**Kick-off: six-tine electro-hydraulic orange peel grab**

We sell double-girder cranes to waste incineration plants. Their operators feed the furnaces from a deep bunker, day and night, and need a grab that bites into wet, pressed waste. We plan 40 grabs a year.

**Work**
- It holds 4 m³ and carries 4,000 kg.
- Each tip pushes with at least 15 kN over the whole closing travel.
- The waste hides concrete and steel. A tine that meets something hard must not stop the others, and a struck tine must give way before anything breaks.
- Empty, it shuts within 14 s and opens within 10 s.
- If the power fails, it keeps its load.

**Room and mass**
- Open, it stays inside a circle of 4.9 m.
- Shut, it measures 4.0 m at most from the tips to the top of its steelwork.
- With its oil it weighs 4.5 t at most.

**The crane**
- Four hoist ropes of 18 mm come down in two pairs. The pairs hang 460 mm apart, the two ropes of a pair 420 mm apart. Within a pair, the lengths may differ by 90 mm.
- One reeling cable of 32 mm brings 380 V, 50 Hz, three-phase, for a motor of 18.5 kW, and 24 V for controls. Switchgear stays in the crane's cabinet.
- The crane's control must learn when the grab is shut, when it leans over, how far below it the waste lies on two opposite sides, and the state of the oil.

**Surroundings**
The bunker is damp and dusty, and waste falls onto the grab. Electrical parts need IP55.

**The shop**
We are steel fabricators with plate-working machines and lathes. No boring mill here takes a finished frame, and castings are bought in, so keep patterns few.

**Design reasoning**

**What one tine has to do**

The tip lies about 1.89 m from its hinge, so 15 kN there means 28 kN m at each hinge. The second load case is a blow: a tine is forced back until its oil escapes. I set that at 220 bar, against 180 bar for closing, and size the steel for it. Carrying is mild by comparison: 4,000 kg over six tines is 6.5 kN each.

**Six tines that do not wait for each other**

One central cylinder with six links would be the simplest drive. On a lever of 255 mm it needs 6 × 28.4 / 0.255 = 670 kN, a bore near 220 mm at 180 bar. It loses because one tine on a lump of concrete stops all six, and because it takes the middle of the body, where motor and pump fit best. Each tine therefore gets its own cylinder. All six share one oil line, so the free tines keep moving until every one is stalled at full pressure.

**Cylinder and lever**

The rod pin sits 320 mm from the hinge. Over 68 degrees of closing the cylinder grows from 788 to 1,145 mm, and its effective lever runs from 279 mm through 320 to 255 mm when shut. The shut end decides:

- Bore 80: 90 kN × 0.255 / 1.89 = 12 kN at the tip, too little.
- Bore 90: 15.5 kN, with next to nothing left for friction.
- Bore 100: 141 kN gives 19 kN shut and 24 kN at best.

The 56 mm rod, taken as a bare strut 1,145 mm long, buckles at about 760 kN, over four times the 173 kN of a blow. The barrel is S355 tube, 120 outside. Its thinnest pressed wall, at the 103 mm gland seat, sees 22 × (120² + 103²) / (120² − 103²) = 145 MPa, before the local rise at the port.

**A tine made of plate**

A cast tine would need a large pattern and heavy castings. We work plate, so the tine is a welded box 160 mm wide in 12 mm S355: two laser-cut sides, a rolled back, and a belly that is rolled and kinked on the brake. At the kink the box is 254 mm deep, with a section modulus of about 575 cm³. A blow gives 29.3 kN × 1.66 m / 575 cm³ = 85 MPa. The belly's tension tries to pull the kink off the box, so a rib inside ties it to the sides. Ears of 25 mm plate take the rod pin's load to the bulkhead and the back.

Only the tip is cast, in 42CrMo4, from one pattern. Its point is induction hardened, its root stays soft for welding. A 15 mm wear plate covers the lower back.

**True hinges without a boring mill**

Lugs, hubs and bosses are bored loose. The lug and boss pairs are then welded on mandrels. I allow 0.2 mm of misalignment and give the pins 0.3 mm of play. A blow puts about 190 kN on a hinge. The 80 mm pin in 42CrMo4 then bends at 95 kN × 56.5 mm / 49,700 mm³ = 108 MPa. The two hardened bushes carry 190,000 / (2 × 56 × 80) = 21 MPa, grooves and chamfers left out. The pins stand still, held by keeper plates, so wear falls on pins and bushes and spares the welded lugs and bosses.

**Keeping the housing on the tank**

The body is an oil tank with a narrower motor housing on top. The cylinders push up on the housing and down on the hinges: 6 × 173 kN × 0.93 = 970 kN in a blow. The housing wall stands 91 mm inside the tank wall, so the 30 mm deck alone would have to bend across that step. Instead, the twelve top lugs run down the housing to the deck, and twelve ribs inside the tank continue under them to the floor. Tank and housing are each two folded S235 half shells, which come off the brake easily.

**Oil from 18.5 kW**

Shutting needs 6 × 7,854 mm² × 357 mm = 16.8 litres, opening 11.5 litres. A 63 cm³ pump at 1,470 rpm gives about 85 l/min after losses: 11.9 s and 8.2 s. At 180 bar that flow would take 25.5 kW, so the pump is power regulated and delivers less oil in hard waste. The motor gives 120 N m; the coupling bears 265 N m.

The valves form one bought stack: relief at 180 bar, shock valves at 220 bar, a double counterbalance valve and a solenoid valve. The counterbalance valve locks the oil when power is lost. With its share of the payload hanging straight down at the tip, a cylinder sees 6.5 × 0.50 / 0.255 = 12.7 kN, or 16 bar. The outward thrust of the waste adds to that and is left to the load test. Two ring pipes feed the six cylinders through short hoses.

**Ropes of unequal length**

Ropes fixed straight to the head would leave the longer one slack. Each pair pulls on a rocker instead. Its 15 degrees each way take up 2 × 210 × sin 15° = 109 mm. Grab and payload put 19.6 kN on each rope. If one pair goes slack, the other ropes carry 39 kN each, a fifth of their 200 kN.

**Under falling waste**

Sloping shields of 5 mm plate cover the cylinders, and a spun skirt covers the ring pipes. A chain takes the pull of the reeling cable, and two turns round a drum keep the rest off its plug. From the terminal box, leads run to motor, valves and switches. Two arms carry ultrasonic sensors out between the tines.

**Building and servicing it**

The tank and housing are welded, tested for leaks and painted. Motor, pump, valves and filter are built on the tank lid, a disc of 650 mm that is lowered through the housing's 664 mm opening onto two guide pins. Louvre panels, ring pipes, skirt and head follow, then cylinders, tines, hoses, shields, and last the rockers and ropes. For a pump repair, the leads come off first. Twelve M16 bolts then free the head, and the whole power unit lifts out once the hoses and the lid's twelve M12 bolts are off. Pins and bushes are greased from outside.

**Check against the brief**

- Volume, 4 m³: not yet shown, and to be tested. Taken as a round bowl, the shut bellies hold 0.51 m³ from the tank floor to the kink, 0.58 m³ from there to the roll, 2.78 m³ within the roll and 0.15 m³ down to the tips: 4.02 m³. The bellies are flat across, so their true room has to be worked out. To reach 4 m³, the belly runs 540 mm straight from the hub to its kink; 530 mm would give only 3.95 m³. It leaves each shut tip 8 mm further from the middle, and costs next to no tip force.
- Payload, 4,000 kg: to be tested. The tines carry it: 6.5 kN each, against 29.3 kN and 85 MPa in a blow. Head, posts and rockers are still to be worked out; a load test must confirm the whole frame.
- Tip force, 15 kN: met once all six tines are stalled, 19 kN at the weakest point, less friction. A tip that is blocked alone pushes less until the others stall too.
- Tines independent: met by separate cylinders.
- Struck tine gives way: to be tested, since the valve's response counts. A blow from the side finds no such relief, so there the brief is missed. So it is for a fully open tine, whose piston already stands on its cap: opening must end short of it, by a stroke yet to be settled. The side force of a swinging grab has to be worked out, and hinge lugs and tines made to bear it, which may add mass.
- Times: met on paper for an empty grab, 11.9 and 8.2 s. In hard waste it is slower.
- Load kept without power: missed as drawn, and to be tested once it is mended. The oil is locked in, but it can pass from a heavily loaded cylinder to the others, as they share one line. The holding valve sits in the stack, so a burst hose would let the tines open. I chose that to have one valve instead of six, but it could drop the load. Each cylinder needs a holding valve directly on its piston side port, with its own 220 bar relief for a struck tine, which pressure in the shared line must not raise. The stack must go on holding the rod sides, or open tines would fall shut; that makes six more valves, and their room under the shields has to be worked out.
- Open circle, 4.9 m: met, 4.40 m.
- Shut height, 4.0 m: met, 3.53 m with a rocker tilted.
- Mass, 4.5 t: estimated at 4.0 t, to be weighed. The parts still missing from the model come on top.
- Rope spacing: met, 2 × 230 = 460 mm and 2 × 210 = 420 mm.
- Rope difference, 90 mm: met, 109 mm. A difference between the pairs tilts the grab.
- Supply: met for voltage and power, with no switchgear on the grab. On the drum the cable bends at 124 mm inside, just under four times its diameter, which its maker must confirm, or the drum's core must grow. IP55: met by motor, terminal box, plugs and glands; the switches and level sensors are ordered to IP67.
- Signals: lean (from 35 degrees), waste distance (up to 6 m) and oil are met. "Shut" is missed in part: it comes from a pressure switch, which cannot tell a shut grab from a jammed one. A proximity switch at each hinge must confirm that its tine is shut, at the cost of six leads. A sheltered place for the switches and the leads' way up to the box have to be worked out. Coils, thermistors, sensors and supply take 12 of the reeling cable's 14 control cores, so the six signals must be joined into one on the grab.
- Day and night running: to be tested. There is no oil cooler, only a temperature switch. The heat of a working cycle has to be set against what the tank sheds, and a cooler added if it is too much.

The frame's highest stress should lie in the top lugs' notch under the ring pipes. My estimate there is 225 MPa at closing pressure and 1.2 times that in a blow. S355 this thick yields at 345 MPa, but every full bite repeats the load, so the notch's fatigue life must be worked out before release, and the lug thickened if it falls short. Strain gauges go there first.

The model that follows doesn't yet have the holding valves at the cylinders, the lugs and tines for a side blow, the hinge switches, or an open tine's spare stroke. All four hold up its release.

design.py (build123d, millimetres) builds the pieces and their assembly, and ends with product, the parts list, where each made piece names the folder of its shop programs. Its other words: bodies: what moves as one, the first standing still; joins: how the copies of a body hold; joints: a tree, each at 0 in the pose drawn; stops: copies that meet at the end of a range; loops: pins that close a linkage; cables: drawn only; order: each copy with the way it comes from, and how far; show: about six seconds of the product at work; stands: false if it is held, hung or bolted down; mounted: what a wall, door or bench holds; part_of: the larger machine; digs: goes into the ground; carries: the load of its use; yearly: how many are made in a year; spec: the ratings, loads, sizes and flows of such a product; drives: what moves each axis; tools: tool points with their payload. Part 1 of 4:

FILE: design.py
"""Six-tine electro-hydraulic orange peel grab for a waste bunker crane, drawn open."""
import math

from build123d import *


UP = (Align.CENTER, Align.CENTER, Align.MIN)
DOWN = (Align.CENTER, Align.CENTER, Align.MAX)
# Threads: major diameter, pitch, tap drill
M6, M8, M10, M12, M16, M20 = (6, 1, 5), (8, 1.25, 6.8), (10, 1.5, 8.5), (12, 1.75, 10.2), (16, 2, 14), (20, 2.5, 17.5)
M16F, M18F, M30F, M32F, M36F, M50F, M108F = (16, 1.5, 14.5), (18, 1, 17), (30, 1.5, 28.5), (32, 1.5, 30.5), (36, 3, 33), (50, 1.5, 48.5), (108, 2, 106)
G18, G14, G38, G12, G34, G112 = (9.728, 0.907, 8.8), (13.157, 1.337, 11.8), (16.662, 1.337, 15.25), (20.955, 1.814, 19), (26.441, 1.814, 24.5), (47.803, 2.309, 45.25)
CLEAR = {M6: 6.6, M8: 9, M10: 11, M12: 13.5, M16: 17.5, M20: 22}
DRILL_POINT = 0.3  # of the diameter, at 118 degrees
ROOT_GAP = 0.1  # in curved weld seams
SLIP = 0.35  # of a turned piece in the cut hole that it is welded into
EDGE_BREAK = 0.4  # ground on the open edges of plates, for the fitter's hands and the paint


def sin(angle):
    return math.sin(math.radians(angle))


def cos(angle):
    return math.cos(math.radians(angle))


def polar(radius, angle):
    return Vector(radius * cos(angle), radius * sin(angle))


def circle_of(radius, count, first=0):
    return [tuple(polar(radius, first + 360 * k / count))[:2] for k in range(count)]


def corners_of(x, y):
    return [(x, y), (-x, y), (-x, -y), (x, -y)]


def outline(corners):
    """A polygon; a third number rounds that corner."""
    with BuildSketch() as shape:
        Polygon(*[c[:2] for c in corners], align=None)
        for x, y, *radius in corners:
            if radius:
                fillet(shape.vertices().sort_by_distance((x, y, 0))[0], radius[0])
    return shape.sketch


def poses(path):
    """Point and heading at each joint of a path: (start, heading, steps); a step is a length or (angle, radius)."""
    point, heading, steps = path
    found = [(Vector(point), heading)]
    for step in steps:
        point, heading = found[-1]
        if isinstance(step, tuple):
            side = math.copysign(90, step[0])
            found.append((point + polar(step[1], heading + side) - polar(step[1], heading + step[0] + side), heading + step[0]))
        else:
            found.append((point + polar(step, heading), heading))
    return found


def trace(path, left=0):
    """The lines and arcs of a path, or of its parallel to the left."""
    joints = [(point + polar(left, heading + 90), heading) for point, heading in poses(path)]
    return [Edge.make_tangent_arc(a, polar(1, heading), b) if isinstance(step, tuple) else Edge.make_line(a, b)
            for step, (a, heading), (b, _) in zip(path[2], joints, joints[1:])]


def strip(path, thickness):
    """The section of a bent plate that lies to the left of its path."""
    near, far = trace(path), trace(path, thickness)
    with BuildSketch() as section:
        with BuildLine():
            add(near + far)
            Line(near[0] @ 0, far[0] @ 0)
            Line(near[-1] @ 1, far[-1] @ 1)
        make_face()
    return section.sketch


def turned(profile):
    """The half section of a round piece, from (radius, z) points."""
    return Plane.XZ * outline(profile)


def groove(sizes, to):
    """The section of a groove or land, from its base out or in to a diameter."""
    base, start, width = sizes
    return turned([(base / 2, start), (to / 2, start), (to / 2, start + width), (base / 2, start + width)])


def blind_thread(plane, thread, depth):
    """The room of a blind tapped hole that goes down from a plane."""
    with BuildPart() as hole:
        with Locations(plane):
            Cylinder(thread[0] / 2, depth, align=DOWN)
            Cylinder(thread[2] / 2, depth + 3 * thread[1], align=DOWN)
    return hole.part


def blind_hole(plane, d, depth):
    """The room of a drilled hole with its point, down from a plane."""
    with BuildPart() as hole:
        revolve(turned([(0, 0), (d / 2, 0), (d / 2, -depth), (0, -depth - DRILL_POINT * d)]), Axis.Z)
    return plane * hole.part


def rims(plate):
    """The edges on both faces of a flat plate."""
    faces = plate.faces().filter_by(Axis.Z).sort_by(Axis.Z)
    return faces[0].edges() + faces[-1].edges()


def up(z):
    return Pos(0, 0, z)


def face_at(point, normal):
    return Plane(origin=point, z_dir=normal)


# ---------------------------------------------------------------- axes
TINES = 6
PITCH = 360 / TINES
HINGE_R, HINGE_Z = 550, 1145
CLOSING = 68
TOP_R, TOP_Z = 445, 2125  # the cylinder's top pin
LEVER, LEVER_ANGLE = 320, 52  # hinge to rod pin
ROD_PIN = polar(LEVER, LEVER_ANGLE)
ROPE_X, ROCKER_Z, ROCKING = 230, 2650, 15


def cylinder_at(closing):
    """Length from pin to pin, and lean from the plumb line."""
    reach = Vector(HINGE_R - TOP_R, HINGE_Z - TOP_Z) + polar(LEVER, LEVER_ANGLE - closing)
    return reach.length, math.degrees(math.atan2(reach.X, -reach.Y))


RETRACTED, LEAN = cylinder_at(0)
STROKE = cylinder_at(CLOSING)[0] - RETRACTED

# ---------------------------------------------------------------- tine: x outward and y up from the hinge, z across
TINE_W, TINE_T, ROOT_R = 160, 12, 95
TINE_INSIDE = TINE_W - 2 * TINE_T
ROOT_ANGLE, KINK, KINK_R = 29, 25, 40
BELLY_ROOT, BELLY_FLAT, BELLY_TURN, BELLY_R, BELLY_END = 540, 210, 92, 660, 259.9
BELLY = (polar(ROOT_R + TINE_T + ROOT_GAP, ROOT_ANGLE - 90), ROOT_ANGLE, [BELLY_ROOT, (-KINK, KINK_R), BELLY_FLAT, (-BELLY_TURN, BELLY_R), BELLY_END])
BELLY_ROLLED = math.radians(BELLY_TURN) * (BELLY_R + TINE_T / 2)
BELLY_EDGE = [(10 - BELLY_FLAT, TINE_W / 2), (310, 358), (BELLY_ROLLED + BELLY_END, 88)]  # half widths, from the start of the roll
BELLY_CORNER_R = 200
BACK_CENTRE, BACK_R, BACK_FROM, BACK_TO, BACK_LEAD = Vector(823.75, -360.15), 825, 99, -5.5, 560
HEEL_R = 40
RIM = 15  # the sides stand proud of the back by the wear plate's thickness
BACK_PLATE_LEAD, WEAR_FROM = 480, 10
SEAM_AT, SEAM_ANGLE = trace(BELLY, TINE_T)[-1] @ 1, -45
TIP_OUTLINE = [(319.5, -300, 6), (336, -283, 6), (272, -140, 200), (202, 0, 6), (0, 0), (-2.8, -3), (-1, -15.5)]  # x along the seam; the belly's end meets a root face and a bevel
TIP_TAPER_FROM, TIP_L, TIP_POINT_W, TIP_DRAFT = 120, 440, 26, 1
TIP_SPIGOT, TIP_SPIGOT_PLAY = [(12, -5), (150, -5), (121, 30, 8), (12, 30, 8)], 2  # reaches into the box and backs the weld's root
TIP_BEVEL = 10  # the weld goes through the sides' wall; the root stays tough for it, and the point is hardened
LIFT_EYE_AT, LIFT_EYE_T, LIFT_EYE_FOOT, LIFT_EYE_Y, LIFT_EYE_R, LIFT_EYE_HOLE = 94.5, 10, 44, 12, 13, 12
NOTCH_L, NOTCH_FLARE, NOTCH_R = 76, 12, 10  # in the rims, for the shackle
BULKHEAD_BACK = 80  # the back plate runs on past the bulkhead and ties the lever ears
BELLY_RIB_H = 120  # stands on the belly's kink inside the box, and takes its pull to the sides
HINGE_PIN_D, CYL_PIN_D, PIN_PLAY = 80, 50, 0.3  # lugs and bosses are bored first and welded on a mandrel, in line to 0.2
HUB_D, HUB_L, HUB_BORE, HUB_LAND = 150, 180, 100, 92
HINGE_BUSH_L, BUSH_PROUD, PRESS = 70, 3, 0.08
GREASE_GROOVE_W, GREASE_GROOVE_H = 6, 1.5  # takes the grease round to a bush's loaded side
BUSH_OVER = 0.1  # on a bush's bore, which closes by up to 0.07 when it is pressed in
HUB_SEAT = HINGE_BUSH_L - BUSH_PROUD
WASHER_T, WASHER_PLAY, END_PLAY = 4, 0.4, 0.5
NIPPLE_ANGLE = 100  # on the hub, under the open heel
EYE_W, EYE_GAP, BOSS_D = 60, 62, 80
BOSS_L = (TINE_W - EYE_GAP) / 2
LEVER_EAR_T, LEVER_EAR_R = 25, 70  # lies inside each side, and takes the boss's load to bulkhead and back
LEVER_EAR_RELIEF = 3  # for the ends of the keeper's bolts
LEAD_IN = 1
KEEPER_L, KEEPER_W, KEEPER_T, KEEPER_PITCH, KEEPER_PLAY = 102, 40, 8, 76, 0.3
KEEPER_BITE = {HINGE_PIN_D: 12, CYL_PIN_D: 8}
ROD_KEEPER, HINGE_KEEPER, TOP_KEEPER = 180 + LEVER_ANGLE, 0, 180  # the side of its pin on which each keeper lies


def to_seam(point, heading, gap=ROOT_GAP):
    normal = polar(1, SEAM_ANGLE + 90)
    return ((SEAM_AT - point).dot(normal) + gap) / polar(1, heading).dot(normal)


def back_path(radius, lead, first=BACK_FROM, gap=ROOT_GAP):
    start = BACK_CENTRE + polar(radius, first) - polar(lead, first - 90)
    end = to_seam(BACK_CENTRE + polar(radius, BACK_TO), BACK_TO - 90, gap)
    return start, first - 90, [lead] * bool(lead) + [(BACK_TO - first, radius), end]


BACK_PLATE = back_path(BACK_R - RIM - TINE_T - ROOT_GAP, BACK_PLATE_LEAD)
WEAR_PLATE = back_path(BACK_R - RIM, 0, WEAR_FROM)
TIP = Location(SEAM_AT, SEAM_ANGLE)
LIFT_EYE = Location(BACK_CENTRE + polar(BACK_R - RIM - ROOT_GAP, LIFT_EYE_AT), LIFT_EYE_AT - 90)
BELLY_RIB = Location(trace(BELLY, TINE_T + ROOT_GAP / 2)[1] @ 0.5, ROOT_ANGLE - KINK / 2) * Rot(0, 90, 0) * up(-TINE_T / 2)  # y from the belly up into the box
BULKHEAD = Location(*BACK_PLATE[:2]) * Pos(BULKHEAD_BACK, -ROOT_GAP) * Rot(0, -90, 180)  # y from the back plate down to the belly


def to_belly(z):
    return (((BULKHEAD * Pos(0, 0, z)).position - BELLY[0]).dot(polar(1, ROOT_ANGLE + 90)) - TINE_T) / cos(BACK_PLATE[1] - ROOT_ANGLE)


BULKHEAD_H = round(min(to_belly(0), to_belly(TINE_T)) - ROOT_GAP / 2, 1)
LEVER_EAR = Location(ROD_PIN, BACK_PLATE[1])  # x from the rod pin square to the bulkhead
LEVER_EAR_SHOULDER = (LEVER_EAR.inverse() * Pos(BACK_PLATE[0])).position  # under the back plate's end


def keeper_place(pin_d, centre, side):
    """The middle of a keeper plate that lies in the slot of its pin."""
    return Location(Vector(centre) + polar(pin_d / 2 - KEEPER_BITE[pin_d] + KEEPER_PLAY + KEEPER_W / 2, side), side + 90)


def keeper_holes(pin_d, centre, side):
    return [tuple((keeper_place(pin_d, centre, side) * Pos(x, 0)).position)[:2] for x in (-KEEPER_PITCH / 2, KEEPER_PITCH / 2)]


def make_tine_side():
    draft_inset = (TINE_INSIDE / 2) * math.tan(math.radians(TIP_DRAFT))
    belly, back = trace(BELLY, TINE_T + ROOT_GAP), trace(back_path(BACK_R, BACK_LEAD, gap=ROOT_GAP - draft_inset))
    heel = back[0] @ 0
    tangent = polar(ROOT_R, math.degrees(math.atan2(heel.Y, heel.X) + math.acos(ROOT_R / heel.length)))
    with BuildPart() as side:
        with BuildSketch() as profile:
            with BuildLine():
                add(belly + back)
                Line(belly[-1] @ 1, back[-1] @ 1)
                Line(heel, tangent)
                ThreePointArc(tangent, polar(ROOT_R, 225), belly[0] @ 0)
            make_face()
            fillet(profile.vertices().sort_by_distance(heel)[0], HEEL_R)
            half = [(NOTCH_L / 2, 0, NOTCH_R), (NOTCH_L / 2 + NOTCH_FLARE, RIM + 1)]
            add(LIFT_EYE * outline(half + [(-c[0], *c[1:]) for c in half[::-1]]), mode=Mode.SUBTRACT)
        extrude(amount=TINE_T)
        chamfer(rims(side), EDGE_BREAK)
        Hole((HUB_D + SLIP) / 2)
        with Locations(ROD_PIN):
            Hole((BOSS_D + SLIP) / 2)
        with Locations(*keeper_holes(CYL_PIN_D, ROD_PIN, ROD_KEEPER)):
            Hole(M12[0] / 2)
    return side.part


def belly_pose(run):
    """Point and heading on the belly's middle surface, so far from the start of the roll."""
    point, heading = poses(BELLY)[3]
    turn = math.degrees(min(max(run, 0), BELLY_ROLLED) / (BELLY_R + TINE_T / 2))
    centre = point + polar(BELLY_R, heading - 90)
    straight = min(run, 0) + max(run - BELLY_ROLLED, 0)
    return centre + polar(BELLY_R + TINE_T / 2, heading + 90 - turn) + polar(straight, heading - turn), heading - turn


def make_tine_belly():
    with BuildLine() as rim:
        FilletPolyline(*BELLY_EDGE, radius=BELLY_CORNER_R)
    with BuildPart() as kite:
        for edge in rim.edges():
            for k in range(13):
                run, half = tuple(edge @ (k / 12))[:2]
                point, heading = belly_pose(run)
                with BuildSketch(Plane(origin=point, x_dir=(0, 0, 1), z_dir=polar(1, heading))):
                    Rectangle(2 * half, 3 * TINE_T)
            loft()
    with BuildPart() as root:
        with BuildSketch():
            add(strip((*BELLY[:2], BELLY[2][:2] + [BELLY_FLAT + BELLY_EDGE[0][0]]), TINE_T))
        extrude(amount=TINE_W / 2, both=True)
    with BuildPart() as belly:
        with BuildSketch():
            add(strip(BELLY, TINE_T))
        extrude(amount=BELLY_EDGE[1][1], both=True)
        add(kite.part, mode=Mode.INTERSECT)
        add(root.part)
        cut = belly.faces().filter_by(lambda f: abs(f.normal_at().Z) > 0.5) + belly.faces().sort_by(Axis.X)[:1]  # both flanks and the root's end
        chamfer(cut.edges().filter_by(lambda e: not math.isclose(e.length, TINE_T, abs_tol=0.5)), EDGE_BREAK)
    return belly.part


def make_tine_back():
    with BuildPart() as back:
        extrude(strip(BACK_PLATE, TINE_T), amount=TINE_INSIDE / 2, both=True)
    return back.part


def make_wear_plate():
    with BuildPart() as plate:
        extrude(strip(WEAR_PLATE, RIM), amount=TINE_INSIDE / 2, both=True)
    return plate.part


def make_tine_bulkhead():
    with BuildPart() as bulkhead:
        Box(TINE_INSIDE, BULKHEAD_H, TINE_T, align=(Align.CENTER, Align.MIN, Align.MIN))
    return bulkhead.part


def lever_ear_reliefs():
    return keeper_holes(CYL_PIN_D, (0, 0), ROD_KEEPER - BACK_PLATE[1])


def make_lever_ear():
    shoulder = LEVER_EAR_SHOULDER
    foot = shoulder.X + BULKHEAD_BACK - TINE_T
    tangent = polar(LEVER_EAR_R, math.degrees(math.atan2(shoulder.Y, shoulder.X) + math.acos(LEVER_EAR_R / shoulder.length)))
    with BuildPart() as ear:
        with BuildSketch():
            with BuildLine():
                half = [(tangent.X, tangent.Y), (shoulder.X, shoulder.Y), (foot, shoulder.Y)]
                flanks = Polyline(half + [(x, -y) for x, y in half[::-1]])
                ThreePointArc(flanks @ 1, (-LEVER_EAR_R, 0), flanks @ 0)
            make_face()
        extrude(amount=LEVER_EAR_T)
        chamfer(rims(ear), EDGE_BREAK)
        Hole((BOSS_D + SLIP) / 2)
        for x, y in lever_ear_reliefs():
            add(blind_hole(Pos(x, y, LEVER_EAR_T), CLEAR[M12], LEVER_EAR_RELIEF), mode=Mode.SUBTRACT)
    return ear.part


def make_belly_rib():
    with BuildPart() as rib:
        Box(TINE_INSIDE, BELLY_RIB_H, TINE_T, align=(Align.CENTER, Align.MIN, Align.MIN))
    return rib.part


def make_lifting_eye():
    with BuildPart() as eye:
        with BuildSketch():
            with BuildLine():
                crown = CenterArc((0, LIFT_EYE_Y), LIFT_EYE_R, 40, 100)
                Polyline(crown @ 1, (-LIFT_EYE_FOOT / 2, LIFT_EYE_T / 2), (-LIFT_EYE_FOOT / 2, 0), (LIFT_EYE_FOOT / 2, 0), (LIFT_EYE_FOOT / 2, LIFT_EYE_T / 2), crown @ 0)
            make_face()
        extrude(amount=LIFT_EYE_T)
        with Locations((0, LIFT_EYE_Y)):
            Hole(LIFT_EYE_HOLE / 2)
    return eye.part


def make_tine_tip():
    down = polar(1, SEAM_ANGLE)
    with BuildPart() as tip:
        extrude(outline(TIP_OUTLINE), amount=TINE_W / 2, taper=TIP_DRAFT)
        with BuildSketch(Plane(origin=(0, 0, 0), x_dir=down, z_dir=polar(1, SEAM_ANGLE - 90))):
            Polygon((TIP_TAPER_FROM, TINE_W / 2), (TIP_L, TIP_POINT_W / 2), (TIP_L, TINE_W), (TIP_TAPER_FROM, TINE_W), align=None)
        extrude(amount=TIP_L, both=True, mode=Mode.SUBTRACT)
        with BuildSketch(Plane.YZ):
            Polygon((0, TINE_W / 2 - TIP_BEVEL), (0, TINE_W / 2 + 1), (-TIP_BEVEL - 1, TINE_W / 2 + 1), align=None)
        extrude(amount=TIP_L, both=True, mode=Mode.SUBTRACT)
        extrude(outline(TIP_SPIGOT), amount=TINE_INSIDE / 2 - TIP_SPIGOT_PLAY, taper=TIP_DRAFT)
        root = tip.edges(Select.NEW).filter_by(lambda e: abs(e.center().Y) < TIP_SPIGOT_PLAY and e.center().Z > 1)
        fillet(root, TIP_SPIGOT_PLAY)
        mirror(about=Plane.XY)
    return tip.part


def sleeve(outer, inner, length, chamfer=LEAD_IN):
    """The half section of a bush with all four edges broken."""
    r, b, c = outer / 2, inner / 2, chamfer
    return [(b + c, 0), (r - c, 0), (r, c), (r, length - c), (r - c, length), (b + c, length), (b, length - c), (b, c)]


def make_tine_hub():
    with BuildPart() as hub:
        revolve(turned(sleeve(HUB_D, HUB_BORE, HUB_L)), Axis.Z)
        revolve(groove((HUB_LAND, HUB_SEAT, HUB_L - 2 * HUB_SEAT), HUB_BORE), Axis.Z)  # the bushes stop on this land
        with Locations(face_at((HUB_D / 2, 0, HUB_L / 2), (1, 0, 0))):
            Cylinder(G18[0] / 2, HUB_D / 2, align=DOWN, mode=Mode.SUBTRACT)  # grease way
    return hub.part


def make_rod_boss():
    with BuildPart() as boss:
        revolve(turned(sleeve(BOSS_D, CYL_PIN_D, BOSS_L)), Axis.Z)
    return boss.part


def grease_grooves(bore, length, count):
    """Evenly spaced along a bush."""
    return [(bore + 2 * GREASE_GROOVE_H, round(length * (k + 1) / (count + 1) - GREASE_GROOVE_W / 2), GREASE_GROOVE_W) for k in range(count)]


def greased_bush(outer, bore, length, grooves):
    with BuildPart() as bush:
        revolve(turned(sleeve(outer + PRESS, bore + BUSH_OVER, length)), Axis.Z)
        for sizes in grease_grooves(bore, length, grooves):
            revolve(groove(sizes, bore - 1), Axis.Z, mode=Mode.SUBTRACT)
    return bush.part


def make_hinge_bush():
    return greased_bush(HUB_BORE, HINGE_PIN_D, HINGE_BUSH_L, 2)


def make_thrust_washer():
    with BuildPart() as washer:
        Cylinder(HUB_D / 2, WASHER_T, align=UP)
        Hole((HUB_BORE + WASHER_PLAY) / 2)
    return washer.part


# ---------------------------------------------------------------- tank and motor housing
FLOOR_Z, FLOOR_T, DECK_Z, DECK_T = 1040, 25, 1570, 30
TANK_H = DECK_Z - FLOOR_Z - FLOOR_T
TANK_FACE, TANK_FACE_W, TANK_T, TANK_BEND_R = 445, 280, 12, 25  # the faces behind the tines
TANK_GAP = TANK_FACE * cos(PITCH / 2) + TANK_FACE_W / 2 * sin(PITCH / 2)  # the faces between them
FLOOR_RIM, DECK_RIM, DECK_BORE = 10, 14, 564
HOUSING_Z, FLANGE_Z, FLANGE_T, FLANGE_D, FLANGE_BORE = DECK_Z + DECK_T, 2225, 30, 810, 664
HOUSING_H = FLANGE_Z - HOUSING_Z
HOUSING_FACE, HOUSING_FACE_W, HOUSING_T, HOUSING_BEND_R = 354, 154, 10, 16
HOUSING_GAP = HOUSING_FACE * cos(PITCH / 2) + HOUSING_FACE_W / 2 * sin(PITCH / 2)
PANEL_Z, PANEL_W, PANEL_H, PANEL_T = 1870, 200, 440, 2
PANEL_SCREWS = [(x, y) for x in (-82, 82) for y in (-190, 0, 190)]
LOUVRES, LOUVRE_PITCH, LOUVRE_Y, LOUVRE_L, LOUVRE_W, LOUVRE_H = 5, 74, 20, 110, 16, 10
WINDOW_W, WINDOW_H, WINDOW_R = 116, 370, 20
BLOCK_ANGLE = 210  # where the valves stand
WINDOWS = {90: PANEL_Z, 150: PANEL_Z, BLOCK_ANGLE - 180: PANEL_Z + 60}  # in each half; the one at the valves lies above their ports
AIR_HOLES, AIR_HOLE_D, AIR_HOLE_Z = (90, 150), 70, 2170
PORT_SLOT_W, PORT_SLOT_H = 116, 56
WEEP_W, WEEP_H, WEEP_R = 30, 12, 6  # lets water off the deck
DATA_W, DATA_H, DATA_T, DATA_Z, RIVET_D, RIVET_L = 180, 240, 1.5, 1435, 4, 8
DATA_RIVETS = corners_of(80, 110)
GLASS_Z = 1420  # oil level
DRAIN_D, DRAIN_L, DRAIN_SPIGOT, DRAIN_BORE, DRAIN_THREAD_L = 86, 78, 60, 34, 22
BAFFLE_L, BAFFLE_H, BAFFLE_T, BAFFLE_OFF = 620, 235, 6, 150
# The cylinders pull the housing off the tank with 780 kN. The top lugs run down to the deck as ribs, and the tank's ribs go on under them to the floor.
RIB_WAIST, RIB_KNEE_Z, RIB_FOOT, RIB_TOE = 400, 1860, 450, 15
TANK_RIB_T, TANK_RIB_TOP, TANK_RIB_FOOT = 20, 110, 40
HINGE_LUG_R, HINGE_LUG_T, HINGE_LUG_RISE = 90, 40, 265  # the lugs run up the tank as ribs, behind the shields
HINGE_LUG_Y = HUB_L / 2 + WASHER_T + END_PLAY
TIE_Z, TIE_T, TIE_FRONT = 1190, 40, 500
TOP_LUG_T, TOP_LUG_NECK, RING_SEAT_Z = 25, 402, 2177
HEAD_BOLTS = circle_of(383, 12, 15)
HEAD_DOWELS, DOWEL_D, DOWEL_L = [tuple(polar(385, a))[:2] for a in (90, 210)], 12, 36
DOWEL_HOLE, DOWEL_HOLE_L = DOWEL_D + 0.5, DOWEL_L / 2 + 0.5  # in the piece that is set over it; depth of its seat
LID_BOLTS, LID_THREAD_L = circle_of(305, 12, 15), 18
GUIDES, GUIDE_D, GUIDE_L, GUIDE_NOSE, GUIDE_POINT_D = [tuple(polar(305, a))[:2] for a in (90, 330)], 20, 120, 50, 6  # lead the lid down onto its bolt holes
GUIDE_HOLE, GUIDE_SEAT, GUIDE_PRESS = 21, 18, 0.06
RINGS, RING_D, RING_WALL = (422, 464), 25, 5  # piston side, rod side
CLAMP_SCREW_R = 441  # the screws' spacers pass between the rings, 3.5 from each
# The shield: x down its slope from the top, z outward
SHIELD_R, SHIELD_Z, SHIELD_LEAN, SHIELD_L, SHIELD_TOP_W, SHIELD_FOOT_W, SHIELD_T = 556, 2156, 26, 655, 104, 274, 5
SHIELD = Plane(origin=(SHIELD_R, 0, SHIELD_Z), x_dir=(sin(SHIELD_LEAN), 0, -cos(SHIELD_LEAN)), z_dir=(cos(SHIELD_LEAN), 0, sin(SHIELD_LEAN)))
SHIELD_SPLAY = math.degrees(math.atan((SHIELD_FOOT_W - SHIELD_TOP_W) / 2 / SHIELD_L))
SHIELD_SCREW_X, SHIELD_SEAT = 35, (14, 68)
CHEEK_OUTLINE = [(100, 0), (785, 0, 20), (835, 72, 20), (860, 300, 20), (797, 366, 20), (442, 280, 20), (350, 180), (215, 90, 100), (130, 24, 20), (100, 24, 5)]
CHEEK_WINDOW = [(704, 48, 12), (798, 48, 12), (816, 296, 12), (712, 238, 12)]
CHEEK_BOLTS, BRACKET_T, BRACKET_FOOT = [(556, 278), (630, 296)], 15, (490, 600)


def shell_path(face, face_w, wall, radius):
    """Half of a twelve-sided shell, along its outside, from the middle of one tine's face to the opposite one."""
    bend, outer = PITCH / 2, radius + wall
    gap_w = 2 * (face * sin(bend) - face_w / 2 * cos(bend))
    lost = 2 * outer * math.tan(math.radians(bend / 2))
    steps = [(bend, outer), gap_w - lost, (bend, outer), face_w - lost] * (TINES // 2)
    return Vector(face, 0), 90, [(face_w - lost) / 2] + steps[:-1] + [(face_w - lost) / 2]


TANK_SHELL = shell_path(TANK_FACE, TANK_FACE_W, TANK_T, TANK_BEND_R)
HOUSING_SHELL = shell_path(HOUSING_FACE, HOUSING_FACE_W, HOUSING_T, HOUSING_BEND_R)


def wall_plane(distance, angle, z):
    """On a wall's outside: x level, y up."""
    return Plane(origin=polar(distance, angle) + Vector(0, 0, z), x_dir=polar(1, angle + 90), z_dir=polar(1, angle))


def tank_outline(rim):
    half = TANK_FACE_W / 2 + rim * math.tan(math.radians(PITCH / 4))
    return outline([(*tuple(polar(TANK_FACE + rim, k * PITCH) + polar(y, k * PITCH + 90))[:2], TANK_BEND_R + TANK_T + rim) for k in range(TINES) for y in (-half, half)])


def make_tank_floor():
    with BuildPart() as floor:
        extrude(tank_outline(FLOOR_RIM), amount=FLOOR_T)
        chamfer(rims(floor), EDGE_BREAK)
        Hole((DRAIN_SPIGOT + SLIP) / 2)
    return floor.part


def make_tank_front():
    with BuildPart() as shell:
        extrude(strip(TANK_SHELL, TANK_T), amount=TANK_H)
        for at in DATA_RIVETS:
            add(blind_hole(wall_plane(TANK_GAP, 90, DATA_Z - FLOOR_Z - FLOOR_T).location * Pos(at), RIVET_D, RIVET_L), mode=Mode.SUBTRACT)
    return shell.part


def make_tank_back():
    with BuildPart() as shell:
        extrude(strip(TANK_SHELL, TANK_T), amount=TANK_H)
        with BuildSketch(wall_plane(TANK_GAP, 90, GLASS_Z - FLOOR_Z - FLOOR_T)):
            Circle(G34[0] / 2)
        extrude(amount=-TANK_T, mode=Mode.SUBTRACT)
    return shell.part


def make_tank_deck():
    with BuildPart() as deck:
        extrude(tank_outline(DECK_RIM), amount=DECK_T)
        chamfer(rims(deck), EDGE_BREAK)
        Hole(DECK_BORE / 2)
        for x, y in LID_BOLTS:
            add(blind_thread(Pos(x, y, DECK_T), M12, LID_THREAD_L), mode=Mode.SUBTRACT)
        for x, y in GUIDES:
            add(blind_hole(Pos(x, y, DECK_T), GUIDE_D, GUIDE_SEAT + 0.5), mode=Mode.SUBTRACT)
    return deck.part


def make_tank_rib():
    with BuildPart() as rib:
        extrude(outline([(0, 0), (0, TANK_H), (-TANK_RIB_TOP, TANK_H), (-TANK_RIB_TOP, TANK_H - RIB_TOE), (-TANK_RIB_FOOT, 0)]), amount=TANK_RIB_T)
    return rib.part


GUIDE_R = (GUIDE_D + GUIDE_PRESS) / 2
GUIDE_OUTSIDE = [(GUIDE_R - 0.5, 0), (GUIDE_R, 2), (GUIDE_R, GUIDE_L - GUIDE_NOSE), (GUIDE_POINT_D / 2, GUIDE_L)]


def make_guide_pin():
    with BuildPart() as pin:
        revolve(turned([(0, 0), *GUIDE_OUTSIDE, (0, GUIDE_L)]), Axis.Z)
    return pin.part


def make_baffle():
    with BuildPart() as baffle:
        extrude(outline([(-BAFFLE_L / 2, 0), (BAFFLE_L / 2, 0), (BAFFLE_L / 2, BAFFLE_H, 30), (-BAFFLE_L / 2, BAFFLE_H, 30)]), amount=BAFFLE_T)
    return baffle.part


DRAIN_OUTSIDE = [(DRAIN_D / 2 - 4, 0), (DRAIN_D / 2, 4), (DRAIN_D / 2, DRAIN_L), (DRAIN_SPIGOT / 2, DRAIN_L), (DRAIN_SPIGOT / 2, DRAIN_L + FLOOR_T - 3), (DRAIN_SPIGOT / 2 - 3, DRAIN_L + FLOOR_T)]


def make_drain_boss():
    with BuildPart() as boss:
        revolve(turned(DRAIN_OUTSIDE + [(DRAIN_BORE / 2, DRAIN_L + FLOOR_T), (DRAIN_BORE / 2, DRAIN_THREAD_L), (M30F[0] / 2, DRAIN_THREAD_L), (M30F[0] / 2, 0)]), Axis.Z)
    return boss.part


def make_hinge_lug():
    wall = TANK_FACE - HINGE_R
    with BuildPart() as lug:
        with BuildSketch():
            with BuildLine():
                nose = CenterArc((0, 0), HINGE_LUG_R, -90, 128)
                Polyline(nose @ 1, (wall + 10, HINGE_LUG_RISE), (wall, HINGE_LUG_RISE), (wall, FLOOR_Z + FLOOR_T - HINGE_Z), (wall + 2 * FLOOR_RIM, FLOOR_Z + FLOOR_T - HINGE_Z), (wall + 3 * FLOOR_RIM, -HINGE_LUG_R), nose @ 0)
            make_face()
        extrude(amount=HINGE_LUG_T)
        chamfer(rims(lug), EDGE_BREAK)
        Hole(HINGE_PIN_D / 2)
        chamfer(lug.edges().filter_by(lambda e: e.is_closed), LEAD_IN)
        with Locations(*keeper_holes(HINGE_PIN_D, (0, 0), HINGE_KEEPER)):
            Hole(M12[0] / 2)
    return lug.part


def make_lug_tie():
    def half(v):
        return (v * sin(PITCH / 2) - HINGE_LUG_Y - HINGE_LUG_T) / cos(PITCH / 2)
    with BuildPart() as tie:
        extrude(outline([(0, -half(TANK_GAP)), (TIE_FRONT - TANK_GAP, -half(TIE_FRONT)), (TIE_FRONT - TANK_GAP, half(TIE_FRONT)), (0, half(TANK_GAP))]), amount=TIE_T)
    return tie.part


def make_housing_half():
    with BuildPart() as shell:
        extrude(strip(HOUSING_SHELL, HOUSING_T), amount=HOUSING_H)
        with BuildSketch(*[wall_plane(HOUSING_GAP, angle, z - HOUSING_Z) for angle, z in WINDOWS.items()]):
            with Locations((0, LOUVRE_Y / 2)):
                RectangleRounded(WINDOW_W, WINDOW_H, WINDOW_R)
            with Locations(*PANEL_SCREWS):
                Circle(M8[0] / 2)
        with BuildSketch(*[wall_plane(HOUSING_GAP, angle, AIR_HOLE_Z - HOUSING_Z) for angle in AIR_HOLES]):
            Circle(AIR_HOLE_D / 2)
        with BuildSketch(wall_plane(HOUSING_GAP, BLOCK_ANGLE - 180, 0)):
            RectangleRounded(WEEP_W, 2 * WEEP_H, WEEP_R)
            with Locations((0, BLOCK_Z + PORT_Z - HOUSING_Z)):
                RectangleRounded(PORT_SLOT_W, PORT_SLOT_H, WINDOW_R)
        extrude(amount=-HOUSING_T, mode=Mode.SUBTRACT)
    return shell.part


def make_housing_flange():
    with BuildPart() as flange:
        Cylinder(FLANGE_D / 2, FLANGE_T, align=UP)
        Hole(FLANGE_BORE / 2)
        with Locations(*HEAD_BOLTS):
            Hole(M16[0] / 2)
        for x, y in HEAD_DOWELS:
            add(blind_hole(Pos(x, y, FLANGE_T), DOWEL_D, DOWEL_HOLE_L), mode=Mode.SUBTRACT)
    return flange.part


def on_shield(x):
    """A point under the shield's web, from the top pin."""
    point = SHIELD.from_local_coords((x, 0, 0))
    return point.X - TOP_R, point.Z - TOP_Z


TOP_LUG_HOLES = [(face_at((CLAMP_SCREW_R - TOP_R, RING_SEAT_Z - TOP_Z, TOP_LUG_T / 2), (0, 1, 0)), M6, 11),
                 (face_at((*on_shield(SHIELD_SCREW_X), TOP_LUG_T / 2), polar(1, SHIELD_LEAN)), M10, 18)]


def make_top_lug():
    wall, waist, neck, foot = (r - TOP_R for r in (HOUSING_FACE, RIB_WAIST, TOP_LUG_NECK, RIB_FOOT))
    deck, knee, seat, top = (z - TOP_Z for z in (HOUSING_Z, RIB_KNEE_Z, RING_SEAT_Z, FLANGE_Z))
    with BuildPart() as lug:
        extrude(outline([(wall, deck), (foot, deck), (foot, deck + RIB_TOE), (waist, knee, 200), (waist, -64, 40), (68, -20, 20), (118, -36, 10), on_shield(SHIELD_SEAT[1]), on_shield(SHIELD_SEAT[0]),
                         (45, seat, 20), (neck, seat, 15), (neck, top), (wall, top)]), amount=TOP_LUG_T)
        Hole(CYL_PIN_D / 2)
        chamfer(lug.edges().filter_by(lambda e: e.is_closed), LEAD_IN)
        with Locations(*keeper_holes(CYL_PIN_D, (0, 0), TOP_KEEPER)):
            Hole(M12[0] / 2)
        for hole in TOP_LUG_HOLES:
            add(blind_thread(*hole), mode=Mode.SUBTRACT)
    return lug.part


LOUVRE_ROWS = [LOUVRE_Y + (k - (LOUVRES - 1) / 2) * LOUVRE_PITCH for k in range(LOUVRES)]


def make_louvre_panel():
    with BuildPart() as hood:
        with BuildSketch(Plane.YZ):
            Polygon((-LOUVRE_W / 2, 0), (LOUVRE_W / 2, 0), (-LOUVRE_W / 2, LOUVRE_H), align=None)
        extrude(amount=LOUVRE_L / 2, both=True)
        with BuildSketch(Plane.XZ):
            Trapezoid(LOUVRE_L, LOUVRE_H, 45, align=(Align.CENTER, Align.MIN))
        extrude(amount=LOUVRE_W, both=True, mode=Mode.INTERSECT)
    with BuildPart() as panel:
        Box(PANEL_W, PANEL_H, PANEL_T, align=UP)
        with Locations(*PANEL_SCREWS):
            Hole(CLEAR[M8] / 2)
        for z, mode in ((PANEL_T, Mode.ADD), (0, Mode.SUBTRACT)):
            with Locations(*[(0, y, z) for y in LOUVRE_ROWS]):
                add(hood.part, mode=mode)
    return panel.part


def make_data_plate():
    with BuildPart() as plate:
        with BuildSketch():
            RectangleRounded(DATA_W, DATA_H, 4)
        extrude(amount=DATA_T)
        with Locations(*DATA_RIVETS):
            Hole(RIVET_D / 2 + 0.25)
    return plate.part


# ---------------------------------------------------------------- shields
def cheek_place(side, inward):
    """A plate along one edge of the web, its middle so far inside that edge: x down the edge, y toward the body."""
    along, across = Vector(cos(SHIELD_SPLAY), side * sin(SHIELD_SPLAY)), Vector(-side * sin(SHIELD_SPLAY), cos(SHIELD_SPLAY))
    return SHIELD.location * Plane(origin=Vector(0, side * SHIELD_TOP_W / 2) - across * side * inward, x_dir=along, z_dir=across).location


def make_shield_web():
    with BuildPart() as web:
        extrude(outline([(0, -SHIELD_TOP_W / 2, 5), (SHIELD_L, -SHIELD_FOOT_W / 2), (SHIELD_L, SHIELD_FOOT_W / 2), (0, SHIELD_TOP_W / 2, 5)]), amount=SHIELD_T)
        chamfer(rims(web), EDGE_BREAK)
        with Locations(*[(SHIELD_SCREW_X, side * (EYE_GAP + TOP_LUG_T) / 2) for side in (1, -1)]):
            Hole(CLEAR[M10] / 2)
    return web.part


def make_shield_cheek():
    with BuildPart() as cheek:
        extrude(outline(CHEEK_OUTLINE), amount=SHIELD_T / 2, both=True)
        extrude(outline(CHEEK_WINDOW), amount=SHIELD_T / 2, both=True, mode=Mode.SUBTRACT)
        chamfer(rims(cheek), EDGE_BREAK)
        with Locations(*CHEEK_BOLTS):
            Hole(CLEAR[M12] / 2)
    return cheek.part


def make_shield_bracket():
    def at_tank(x):
        return x, ((cheek_place(1, SHIELD_T) * Pos(x, 0)).position.X - TANK_FACE) / cos(SHIELD_LEAN)
    (x0, y0), (x1, y1) = CHEEK_BOLTS
    with BuildPart() as bracket:
        extrude(outline([at_tank(BRACKET_FOOT[0]), (x0 - 22, y0 - 35, 15), (x1 + 40, y1 - 20, 15), at_tank(BRACKET_FOOT[1])]), amount=BRACKET_T / 2, both=True)
        with Locations(*CHEEK_BOLTS):
            Hole(M12[0] / 2)
    return bracket.part


# ---------------------------------------------------------------- cylinder: z along the rod from the top pin, x toward the body
BORE, ROD_D, ROD_PLAY, BARREL_D, BARREL_L = 100, 56, 0.06, 120, 500
# The gland's seat is wider than the piston's seal, so the seal passes the rod side's port untouched, and a cone takes it into the bore.
BORE_L, SEAT_D, SEAT_L, SEAL_LEAD = 420, 103, 44, 5
BARREL_RELIEF = (M108F[0] + 1, BORE_L + SEAT_L + 2 * SEAL_LEAD, 4)
BARREL_THREAD_AT = sum(BARREL_RELIEF[1:])
EYE_R, EYE_FOOT, EYE_FOOT_W, EYE_BORE = 48, 55, 76, 60
CAP_T, CAP_SPIGOT, WELD_BEVEL, STOP_GAP = 47, 8, 9, 0.2  # the weld goes through the barrel's wall, onto the spigot
CAP_FLOOR, CAP_RECESS_D, CAP_WAY_D = 38, 80, 10  # the piston's nose stops on the floor
CAP_WAY_R = 29  # the oil comes in beside the nose, and so reaches the whole piston at its stop
BARREL_AT = EYE_FOOT + CAP_T
CAP_PORT_AT, ROD_PORT_AT, ROD_PORT_ANGLE = 78, 536, -20
PISTON_AT, PISTON_NOSE, PISTON_NOSE_D, PISTON_L, PISTON_D, PISTON_SOCKET = EYE_FOOT + CAP_FLOOR + STOP_GAP, 22, 70, 85.5, 99.5, 25
SCREW_POCKET_D, SCREW_POCKET, ROD_THREAD_L = 33, 22, 40
ROD_AT = PISTON_AT + PISTON_L - PISTON_SOCKET
ROD_L = round(RETRACTED - EYE_FOOT - ROD_AT, 1)
GLAND_L, GLAND_FLANGE, GLAND_NOSE, GLAND_NOSE_D, GLAND_PLAY, GLAND_THREAD, GLAND_BORE = 116, 50, 14, 80, 0.15, (44, 62), 56.5
GLAND_AT = BARREL_AT + BARREL_L + GLAND_FLANGE - GLAND_L
SPANNER_HOLES, SPANNER_HOLE_D, SPANNER_HOLE_L = circle_of(48, 2), 8, 8
# Grooves: diameter of the base, start, width
PISTON_SEAL, PISTON_GUIDE, PISTON_O_RING = (85, 31, 12.5), (95, 50, 20.5), (61.6, 68, 4.7)
GLAND_O_RING, ROD_GUIDE, ROD_SEAL = (96.6, 24, 6.8), (61, 20, 25.5), (71, 88, 11)
BACK_UP_T, BACK_UP_CUT, BACK_UP_SCARF = 1.7, 0.2, 30  # lies on the groove's air side, and closes the gap between gland and seat behind the O-ring
BACK_UP_AT = sum(GLAND_O_RING[1:]) - BACK_UP_T
WIPER, WIPER_MOUTH, WIPER_PROUD = (64, 109.5, 5), 61.5, 3  # ISO 6195 type A
PIPE_D, PIPE_WALL, PIPE_BEND_R, PIPE_OFF, PIPE_IN, PIPE_DROP = 16, 3, 24, 101, 53, 147
PIPE_CLAMP_L, PIPE_CLAMP_W, PIPE_CLAMP_H, PIPE_CLAMP_PITCH, PIPE_CLAMP_GAP, PIPE_CLAMP_SEAT = 42, 30, 16.5, 26, 0.6, 10  # DIN 3015-1 group 2
STAY_AT, STAY_T, STAY_THREAD_L = 215, 25, 12  # carry the pipe clamps
PLUMB = Vector(sin(LEAN), 0, cos(LEAN))
CAP_PIPE = [Vector(0, PIPE_IN, CAP_PORT_AT), Vector(0, PIPE_OFF, CAP_PORT_AT), Vector(0, PIPE_OFF, CAP_PORT_AT) + PLUMB * PIPE_DROP]
ROD_PIPE = [*(polar(r, ROD_PORT_ANGLE) + Vector(0, 0, z) for r, z in ((PIPE_IN, ROD_PORT_AT), (PIPE_OFF, ROD_PORT_AT), (PIPE_OFF, 160))),
            *(Vector(0, -PIPE_OFF, CAP_PORT_AT) + PLUMB * drop for drop in (90, PIPE_DROP))]
CAP_PORT, ROD_PORT = (face_at(polar(BARREL_D / 2, angle) + Vector(0, 0, z), polar(1, angle)) for angle, z in ((90, CAP_PORT_AT - EYE_FOOT), (ROD_PORT_ANGLE, ROD_PORT_AT - BARREL_AT)))
BARREL_SEAT = [(SEAT_D / 2, BORE_L + SEAL_LEAD + SEAT_L), (SEAT_D / 2, BORE_L + SEAL_LEAD), (BORE / 2, BORE_L)]


def make_barrel():
    with BuildPart() as barrel:
        revolve(turned([(BORE / 2, 0), (BARREL_D / 2, 0), (BARREL_D / 2, BARREL_L), (M108F[0] / 2, BARREL_L), (M108F[0] / 2, BARREL_RELIEF[1]), (M108F[2] / 2, BARREL_RELIEF[1]), *BARREL_SEAT]), Axis.Z)
        revolve(groove(BARREL_RELIEF, SEAT_D), Axis.Z, mode=Mode.SUBTRACT)
        with Locations(ROD_PORT):
            Cylinder(PIPE_D / 2, BARREL_D / 4, align=DOWN, mode=Mode.SUBTRACT)
    return barrel.part


def stay_holes(x, y):
    """The threads for a pipe clamp, in a stay's edge."""
    return [face_at((x - PIPE_CLAMP_H, y + side * PIPE_CLAMP_PITCH / 2, 0), (1, 0, 0)) for side in (1, -1)]


def make_barrel_stay():
    with BuildPart() as stay:
        with BuildSketch():
            Rectangle(PIPE_OFF - PIPE_CLAMP_H, PIPE_CLAMP_L, align=(Align.MIN, Align.CENTER))
            Circle(BARREL_D / 2 + ROOT_GAP, mode=Mode.SUBTRACT)
        extrude(amount=STAY_T / 2, both=True)
        for plane in stay_holes(PIPE_OFF, 0):
            add(blind_thread(plane, M6, STAY_THREAD_L), mode=Mode.SUBTRACT)
    return stay.part


CAP_OUTSIDE = [(BARREL_D / 2 - 3, 0), (BARREL_D / 2, 3), (BARREL_D / 2, CAP_T - WELD_BEVEL), (BARREL_D / 2 - WELD_BEVEL, CAP_T), (BORE / 2 - 0.15, CAP_T),
               (BORE / 2 - 0.15, CAP_T + CAP_SPIGOT - LEAD_IN), (BORE / 2 - 0.15 - LEAD_IN, CAP_T + CAP_SPIGOT)]
CAP_RECESS = [(CAP_RECESS_D / 2, CAP_T + CAP_SPIGOT), (CAP_RECESS_D / 2, CAP_FLOOR)]
CAP_HOLES = [(face_at((0, CAP_WAY_R, CAP_FLOOR), (0, 0, 1)), 2 * CAP_WAY_D, CAP_FLOOR - CAP_PORT.origin.Z + CAP_WAY_D / 2), (CAP_PORT, PIPE_D, BARREL_D / 2 - PIPE_IN),
             (CAP_PORT, CAP_WAY_D, BARREL_D / 2 - CAP_WAY_R - CAP_WAY_D / 2)]


def make_cylinder_cap():
    with BuildPart() as cap:
        revolve(turned([(0, 0), *CAP_OUTSIDE, *CAP_RECESS, (0, CAP_FLOOR)]), Axis.Z)
        for hole in CAP_HOLES:
            add(blind_hole(*hole), mode=Mode.SUBTRACT)
    return cap.part


def make_cylinder_eye():
    with BuildPart() as eye:
        with BuildSketch():
            with BuildLine():
                crown = CenterArc((0, 0), EYE_R, 170, 200)
                Polyline(crown @ 1, (EYE_FOOT_W / 2, EYE_FOOT), (-EYE_FOOT_W / 2, EYE_FOOT), crown @ 0)
            make_face()
        extrude(amount=EYE_W)
        Hole(EYE_BORE / 2)
        chamfer(eye.edges().filter_by(lambda e: e.is_closed), LEAD_IN)
    return eye.part


def make_eye_bush():
    return greased_bush(EYE_BORE, CYL_PIN_D, EYE_W, 1)


GLAND_R = (SEAT_D - GLAND_PLAY) / 2
GLAND_OUTSIDE = [(GLAND_NOSE_D / 2 - LEAD_IN, 0), (GLAND_NOSE_D / 2, LEAD_IN), (GLAND_NOSE_D / 2, GLAND_NOSE), (GLAND_R - 1, GLAND_NOSE), (GLAND_R, GLAND_NOSE + 3),
                 (GLAND_R, GLAND_THREAD[0] - 3), (M108F[0] / 2, GLAND_THREAD[0]), (M108F[0] / 2, GLAND_L - GLAND_FLANGE),
                 (BARREL_D / 2, GLAND_L - GLAND_FLANGE), (BARREL_D / 2, GLAND_L - LEAD_IN), (BARREL_D / 2 - LEAD_IN, GLAND_L)]
GLAND_RELIEF = (M108F[0] - 3.5, GLAND_THREAD[1], GLAND_L - GLAND_FLANGE - GLAND_THREAD[1])


def make_gland():
    bore = GLAND_BORE / 2
    with BuildPart() as gland:
        revolve(turned(GLAND_OUTSIDE + [(WIPER_MOUTH / 2, GLAND_L), (WIPER_MOUTH / 2, WIPER[1]), (bore, WIPER[1]), (bore, LEAD_IN), (bore + LEAD_IN, 0)]), Axis.Z)
        for sizes, to in ((GLAND_O_RING, SEAT_D), (GLAND_RELIEF, M108F[0]), (ROD_GUIDE, ROD_D), (ROD_SEAL, ROD_D), (WIPER, ROD_D)):
            revolve(groove(sizes, to), Axis.Z, mode=Mode.SUBTRACT)
        for x, y in SPANNER_HOLES:
            add(blind_hole(Pos(x, y, GLAND_L), SPANNER_HOLE_D, SPANNER_HOLE_L), mode=Mode.SUBTRACT)
    return gland.part


PISTON_OUTSIDE = [(PISTON_NOSE_D / 2 - LEAD_IN, 0), (PISTON_NOSE_D / 2, LEAD_IN), (PISTON_NOSE_D / 2, PISTON_NOSE), (PISTON_D / 2 - 1, PISTON_NOSE), (PISTON_D / 2, PISTON_NOSE + 3),
                  (PISTON_D / 2, PISTON_L - LEAD_IN), (PISTON_D / 2 - LEAD_IN, PISTON_L)]

PISTON_SEAT = [(ROD_D / 2 + 1, PISTON_L), (ROD_D / 2, PISTON_L - 3), (ROD_D / 2, PISTON_L - PISTON_SOCKET), (CLEAR[M20] / 2, PISTON_L - PISTON_SOCKET)]


def make_piston():
    with BuildPart() as piston:
        revolve(turned(PISTON_OUTSIDE + PISTON_SEAT + [(CLEAR[M20] / 2, SCREW_POCKET), (SCREW_POCKET_D / 2, SCREW_POCKET), (SCREW_POCKET_D / 2, 0)]), Axis.Z)
        for sizes, to in ((PISTON_SEAL, BORE), (PISTON_GUIDE, BORE), (PISTON_O_RING, ROD_D - 1)):
            revolve(groove(sizes, to), Axis.Z, mode=Mode.SUBTRACT)
    return piston.part


ROD_R = (ROD_D - ROD_PLAY) / 2
ROD_OUTSIDE = [(ROD_R - 0.4, 0), (ROD_R, 1.2), (ROD_R, ROD_L)]  # the lead-in is ground; a cone is screwed on to take the rod through the seals


def make_piston_rod():
    with BuildPart() as rod:
        revolve(turned([(0, 0), *ROD_OUTSIDE, (0, ROD_L)]), Axis.Z)
        add(blind_thread(face_at((0, 0, 0), (0, 0, -1)), M20, ROD_THREAD_L), mode=Mode.SUBTRACT)
    return rod.part


def bent_pipe(points, d=PIPE_D, wall=PIPE_WALL, radius=PIPE_BEND_R):
    with BuildPart() as pipe:
        with BuildLine() as path:
            FilletPolyline(*points, radius=radius)
        with BuildSketch(face_at(points[0], points[1] - points[0])):
            Circle(d / 2)
            Circle(d / 2 - wall, mode=Mode.SUBTRACT)
        sweep(path=path.line)
    return pipe.part


def make_cap_pipe():
    return bent_pipe(CAP_PIPE)


def make_rod_pipe():
    return bent_pipe(ROD_PIPE)


# ---------------------------------------------------------------- pins: z from the plain end to the keeper's
PIN_PROUD, PIN_TAIL, PIN_CHAMFER, KEEPER_SLOT, GREASE_D, NIPPLE_THREAD_L = 2, 20, 2, 8.5, 5, 8
HINGE_SPAN, TOP_SPAN, ROD_SPAN = 2 * (HINGE_LUG_Y + HINGE_LUG_T), EYE_GAP + 2 * TOP_LUG_T, TINE_W


def pin_outside(d, span):
    r, length = (d - PIN_PLAY) / 2, PIN_PROUD + span + PIN_TAIL
    return [(r - PIN_CHAMFER, 0), (r, 2 * PIN_CHAMFER), (r, length - PIN_CHAMFER), (r - PIN_CHAMFER, length)]


def kept_pin(d, span, greased):
    outside, middle = pin_outside(d, span), PIN_PROUD + span / 2
    with BuildPart() as pin:
        revolve(turned([(0, 0), *outside, (0, outside[-1][1])]), Axis.Z)
        with BuildSketch(Plane.XZ):
            with Locations((d / 2 - KEEPER_BITE[d], PIN_PROUD + span + KEEPER_T / 2)):
                RectangleRounded(d, KEEPER_SLOT, 0.5, align=(Align.MIN, Align.CENTER))
        extrude(amount=d, both=True, mode=Mode.SUBTRACT)
        if greased:
            Cylinder(G18[0] / 2, NIPPLE_THREAD_L, align=UP, mode=Mode.SUBTRACT)
            Cylinder(G18[2] / 2, middle + GREASE_D / 2 + 0.5, align=UP, mode=Mode.SUBTRACT)
            with Locations(face_at((0, 0, middle), (1, 0, 0))):
                Cylinder(GREASE_D / 2, d, align=UP, mode=Mode.SUBTRACT)
    return pin.part


def make_hinge_pin():
    return kept_pin(HINGE_PIN_D, HINGE_SPAN, False)


def make_top_pin():
    return kept_pin(CYL_PIN_D, TOP_SPAN, True)


def make_rod_pin():
    return kept_pin(CYL_PIN_D, ROD_SPAN, True)


def make_keeper():
    with BuildPart() as keeper:
        with BuildSketch():
            RectangleRounded(KEEPER_L, KEEPER_W, 6)
        extrude(amount=KEEPER_T)
        with GridLocations(KEEPER_PITCH, 0, 2, 1):
            Hole(CLEAR[M12] / 2)
    return keeper.part


# ---------------------------------------------------------------- power unit on the tank lid
GASKET_T, GASKET_GAP = 2, 1.6  # as cut, and as the bolts squeeze it
LID_D, LID_T, LID_BORE = 650, 20, 256
LID_Z = HOUSING_Z + GASKET_GAP
LID_TOP = LID_Z + LID_T
UNIT_Z = LID_TOP + GASKET_GAP  # bell housing and filter stand on gaskets
MOTOR_BOLTS = circle_of(150, 4, 45)  # IEC 180 B5 flange
BLOCK_R, BLOCK_L, BLOCK_W, BLOCK_H, PORT_Z, RETURN_Z = 240, 130, 110, 110, 45, 85
BLOCK_PAD, BLOCK_PAD_RIM, BLOCK_PAD_R = 0.4, 4, 10  # the lid is milled flat under the block, which is bolted on from above
BLOCK_Z = LID_TOP - BLOCK_PAD
BLOCK = Rot(0, 0, BLOCK_ANGLE - 90) * Pos(0, BLOCK_R, BLOCK_Z)
BLOCK_SCREWS, BLOCK_GROOVE_D, BLOCK_GROOVE_W, BLOCK_GROOVE_H = corners_of(55, 45), 37, 4, 2.3  # for an O-ring round the pump's way
VALVE_P, VALVE_A, VALVE_B, VALVE_T, VALVE_PORT, VALVE_SCREWS = (0, 16.7), (-10.3, 1.6), (10.3, 1.6), (-23.8, -9.5), 11, corners_of(27, 23)  # ISO 4401-05 face
PORT_X, PORT_THREAD_L, VALVE_THREAD_L = 32, 16, 12
FILTER_ANGLE, FILTER_R, FILTER_TURN, FILTER_HOLE = 315, 238, -30, 80
FILTER_EAR_R, FILTER_EAR_ANGLE = 63, 70  # the two bolts face each other across the bowl, and squeeze the gasket evenly
FILTER_EARS = circle_of(FILTER_EAR_R, 2, FILTER_EAR_ANGLE)
FILTER = Rot(0, 0, FILTER_ANGLE) * Pos(FILTER_R, 0, UNIT_Z) * Rot(0, 0, FILTER_TURN)
FILTER_PORT, RETURN_PORT = face_at((12, -54, BLOCK_Z + RETURN_Z - UNIT_Z), (0, -1, 0)), face_at((-BLOCK_L / 2, VALVE_T[1], RETURN_Z), (-1, 0, 0))
RETURN_D, RETURN_WALL, RETURN_BEND_R, TUBE_STOP = 22, 2, 55, 14
BREATHER_AT, LEVEL_SWITCH_AT, LID_EYES = tuple(polar(235, 355))[:2], tuple(polar(215, 150))[:2], circle_of(270, 3, 30)


def on_lid(place, points):
    return [tuple((place * Pos(x, y)).position)[:2] for x, y in points]


LID_THREADS = [(M16, MOTOR_BOLTS), (M12, LID_EYES), (M8, on_lid(FILTER, FILTER_EARS) + on_lid(BLOCK, BLOCK_SCREWS)), (G34, [BREATHER_AT, *on_lid(BLOCK, [VALVE_P])]), (G12, [LEVEL_SWITCH_AT])]
LID_HOLES = [(CLEAR[M12], LID_BOLTS), (GUIDE_HOLE, GUIDES)]


def lid_plate():
    with BuildPart() as lid:
        Cylinder(LID_D / 2, LID_T, align=UP)
        Hole(LID_BORE / 2)
        for d, points in LID_HOLES + [(FILTER_HOLE, on_lid(FILTER, [(0, 0)]))] + [(thread[0], points) for thread, points in LID_THREADS]:
            with Locations(*points):
                Hole(d / 2)
    return lid.part


def make_tank_lid():
    with BuildPart() as lid:
        add(lid_plate())
        with BuildSketch(Plane(Pos(0, 0, -LID_Z) * BLOCK)):
            RectangleRounded(BLOCK_L + 2 * BLOCK_PAD_RIM, BLOCK_W + 2 * BLOCK_PAD_RIM, BLOCK_PAD_R)
        extrude(amount=BLOCK_PAD, mode=Mode.SUBTRACT)
    return lid.part


def make_lid_gasket():
    with BuildPart() as gasket:
        Cylinder(LID_D / 2, GASKET_T, align=UP)
        Hole(DECK_BORE / 2 + 4)
        for d, points in LID_HOLES:
            with Locations(*points):
                Hole(d / 2)
    return gasket.part


def make_bell_gasket():
    with BuildPart() as gasket:
        Cylinder(MOTOR_FLANGE_D / 2, GASKET_T, align=UP)
        Hole(LID_BORE / 2)
        with Locations(*MOTOR_BOLTS):
            Hole(CLEAR[M16] / 2)
    return gasket.part


def make_filter_gasket():
    with BuildPart() as gasket:
        extrude(filter_foot(), amount=GASKET_T)
        Hole(FILTER_HOLE / 2)
    return gasket.part


# The block's drillings: mouth, way out, depth of the oil way, thread and its depth
BLOCK_WAYS = [((*VALVE_P, 0), (0, 0, -1), BLOCK_H / 2 + 2, None, 0),  # from the pump
              ((*VALVE_P, BLOCK_H), (0, 0, 1), BLOCK_H / 2 + 2, None, 0),
              ((*VALVE_A, BLOCK_H), (0, 0, 1), BLOCK_H - PORT_Z + 3, None, 0),
              ((*VALVE_B, BLOCK_H), (0, 0, 1), BLOCK_H - PORT_Z + 3, None, 0),
              ((*VALVE_T, BLOCK_H), (0, 0, 1), BLOCK_H - RETURN_Z + 3, None, 0),
              (tuple(RETURN_PORT.origin), (-1, 0, 0), BLOCK_L / 2 + VALVE_T[0], G34, PORT_THREAD_L),  # to the filter
              ((-BLOCK_L / 2, VALVE_A[1], PORT_Z), (-1, 0, 0), BLOCK_L / 2 + VALVE_A[0], G14, 12),  # pressure switch, on the piston side
              ((BLOCK_L / 2, VALVE_B[1], PORT_Z), (1, 0, 0), BLOCK_L / 2 - VALVE_B[0], G14, 12),  # test coupling, on the rod side
              ((-PORT_X, BLOCK_W / 2, PORT_Z), (0, 1, 0), BLOCK_W / 2 - VALVE_A[1], G34, PORT_THREAD_L),  # to the piston side ring
              ((PORT_X, BLOCK_W / 2, PORT_Z), (0, 1, 0), BLOCK_W / 2 - VALVE_B[1], G34, PORT_THREAD_L)]  # to the rod side ring
BLOCK_THREADS = [*(((x, y, BLOCK_H), (0, 0, 1), M6, VALVE_THREAD_L) for x, y in VALVE_SCREWS),
                 *((mouth, way, thread, depth) for mouth, way, _, thread, depth in BLOCK_WAYS if thread)]
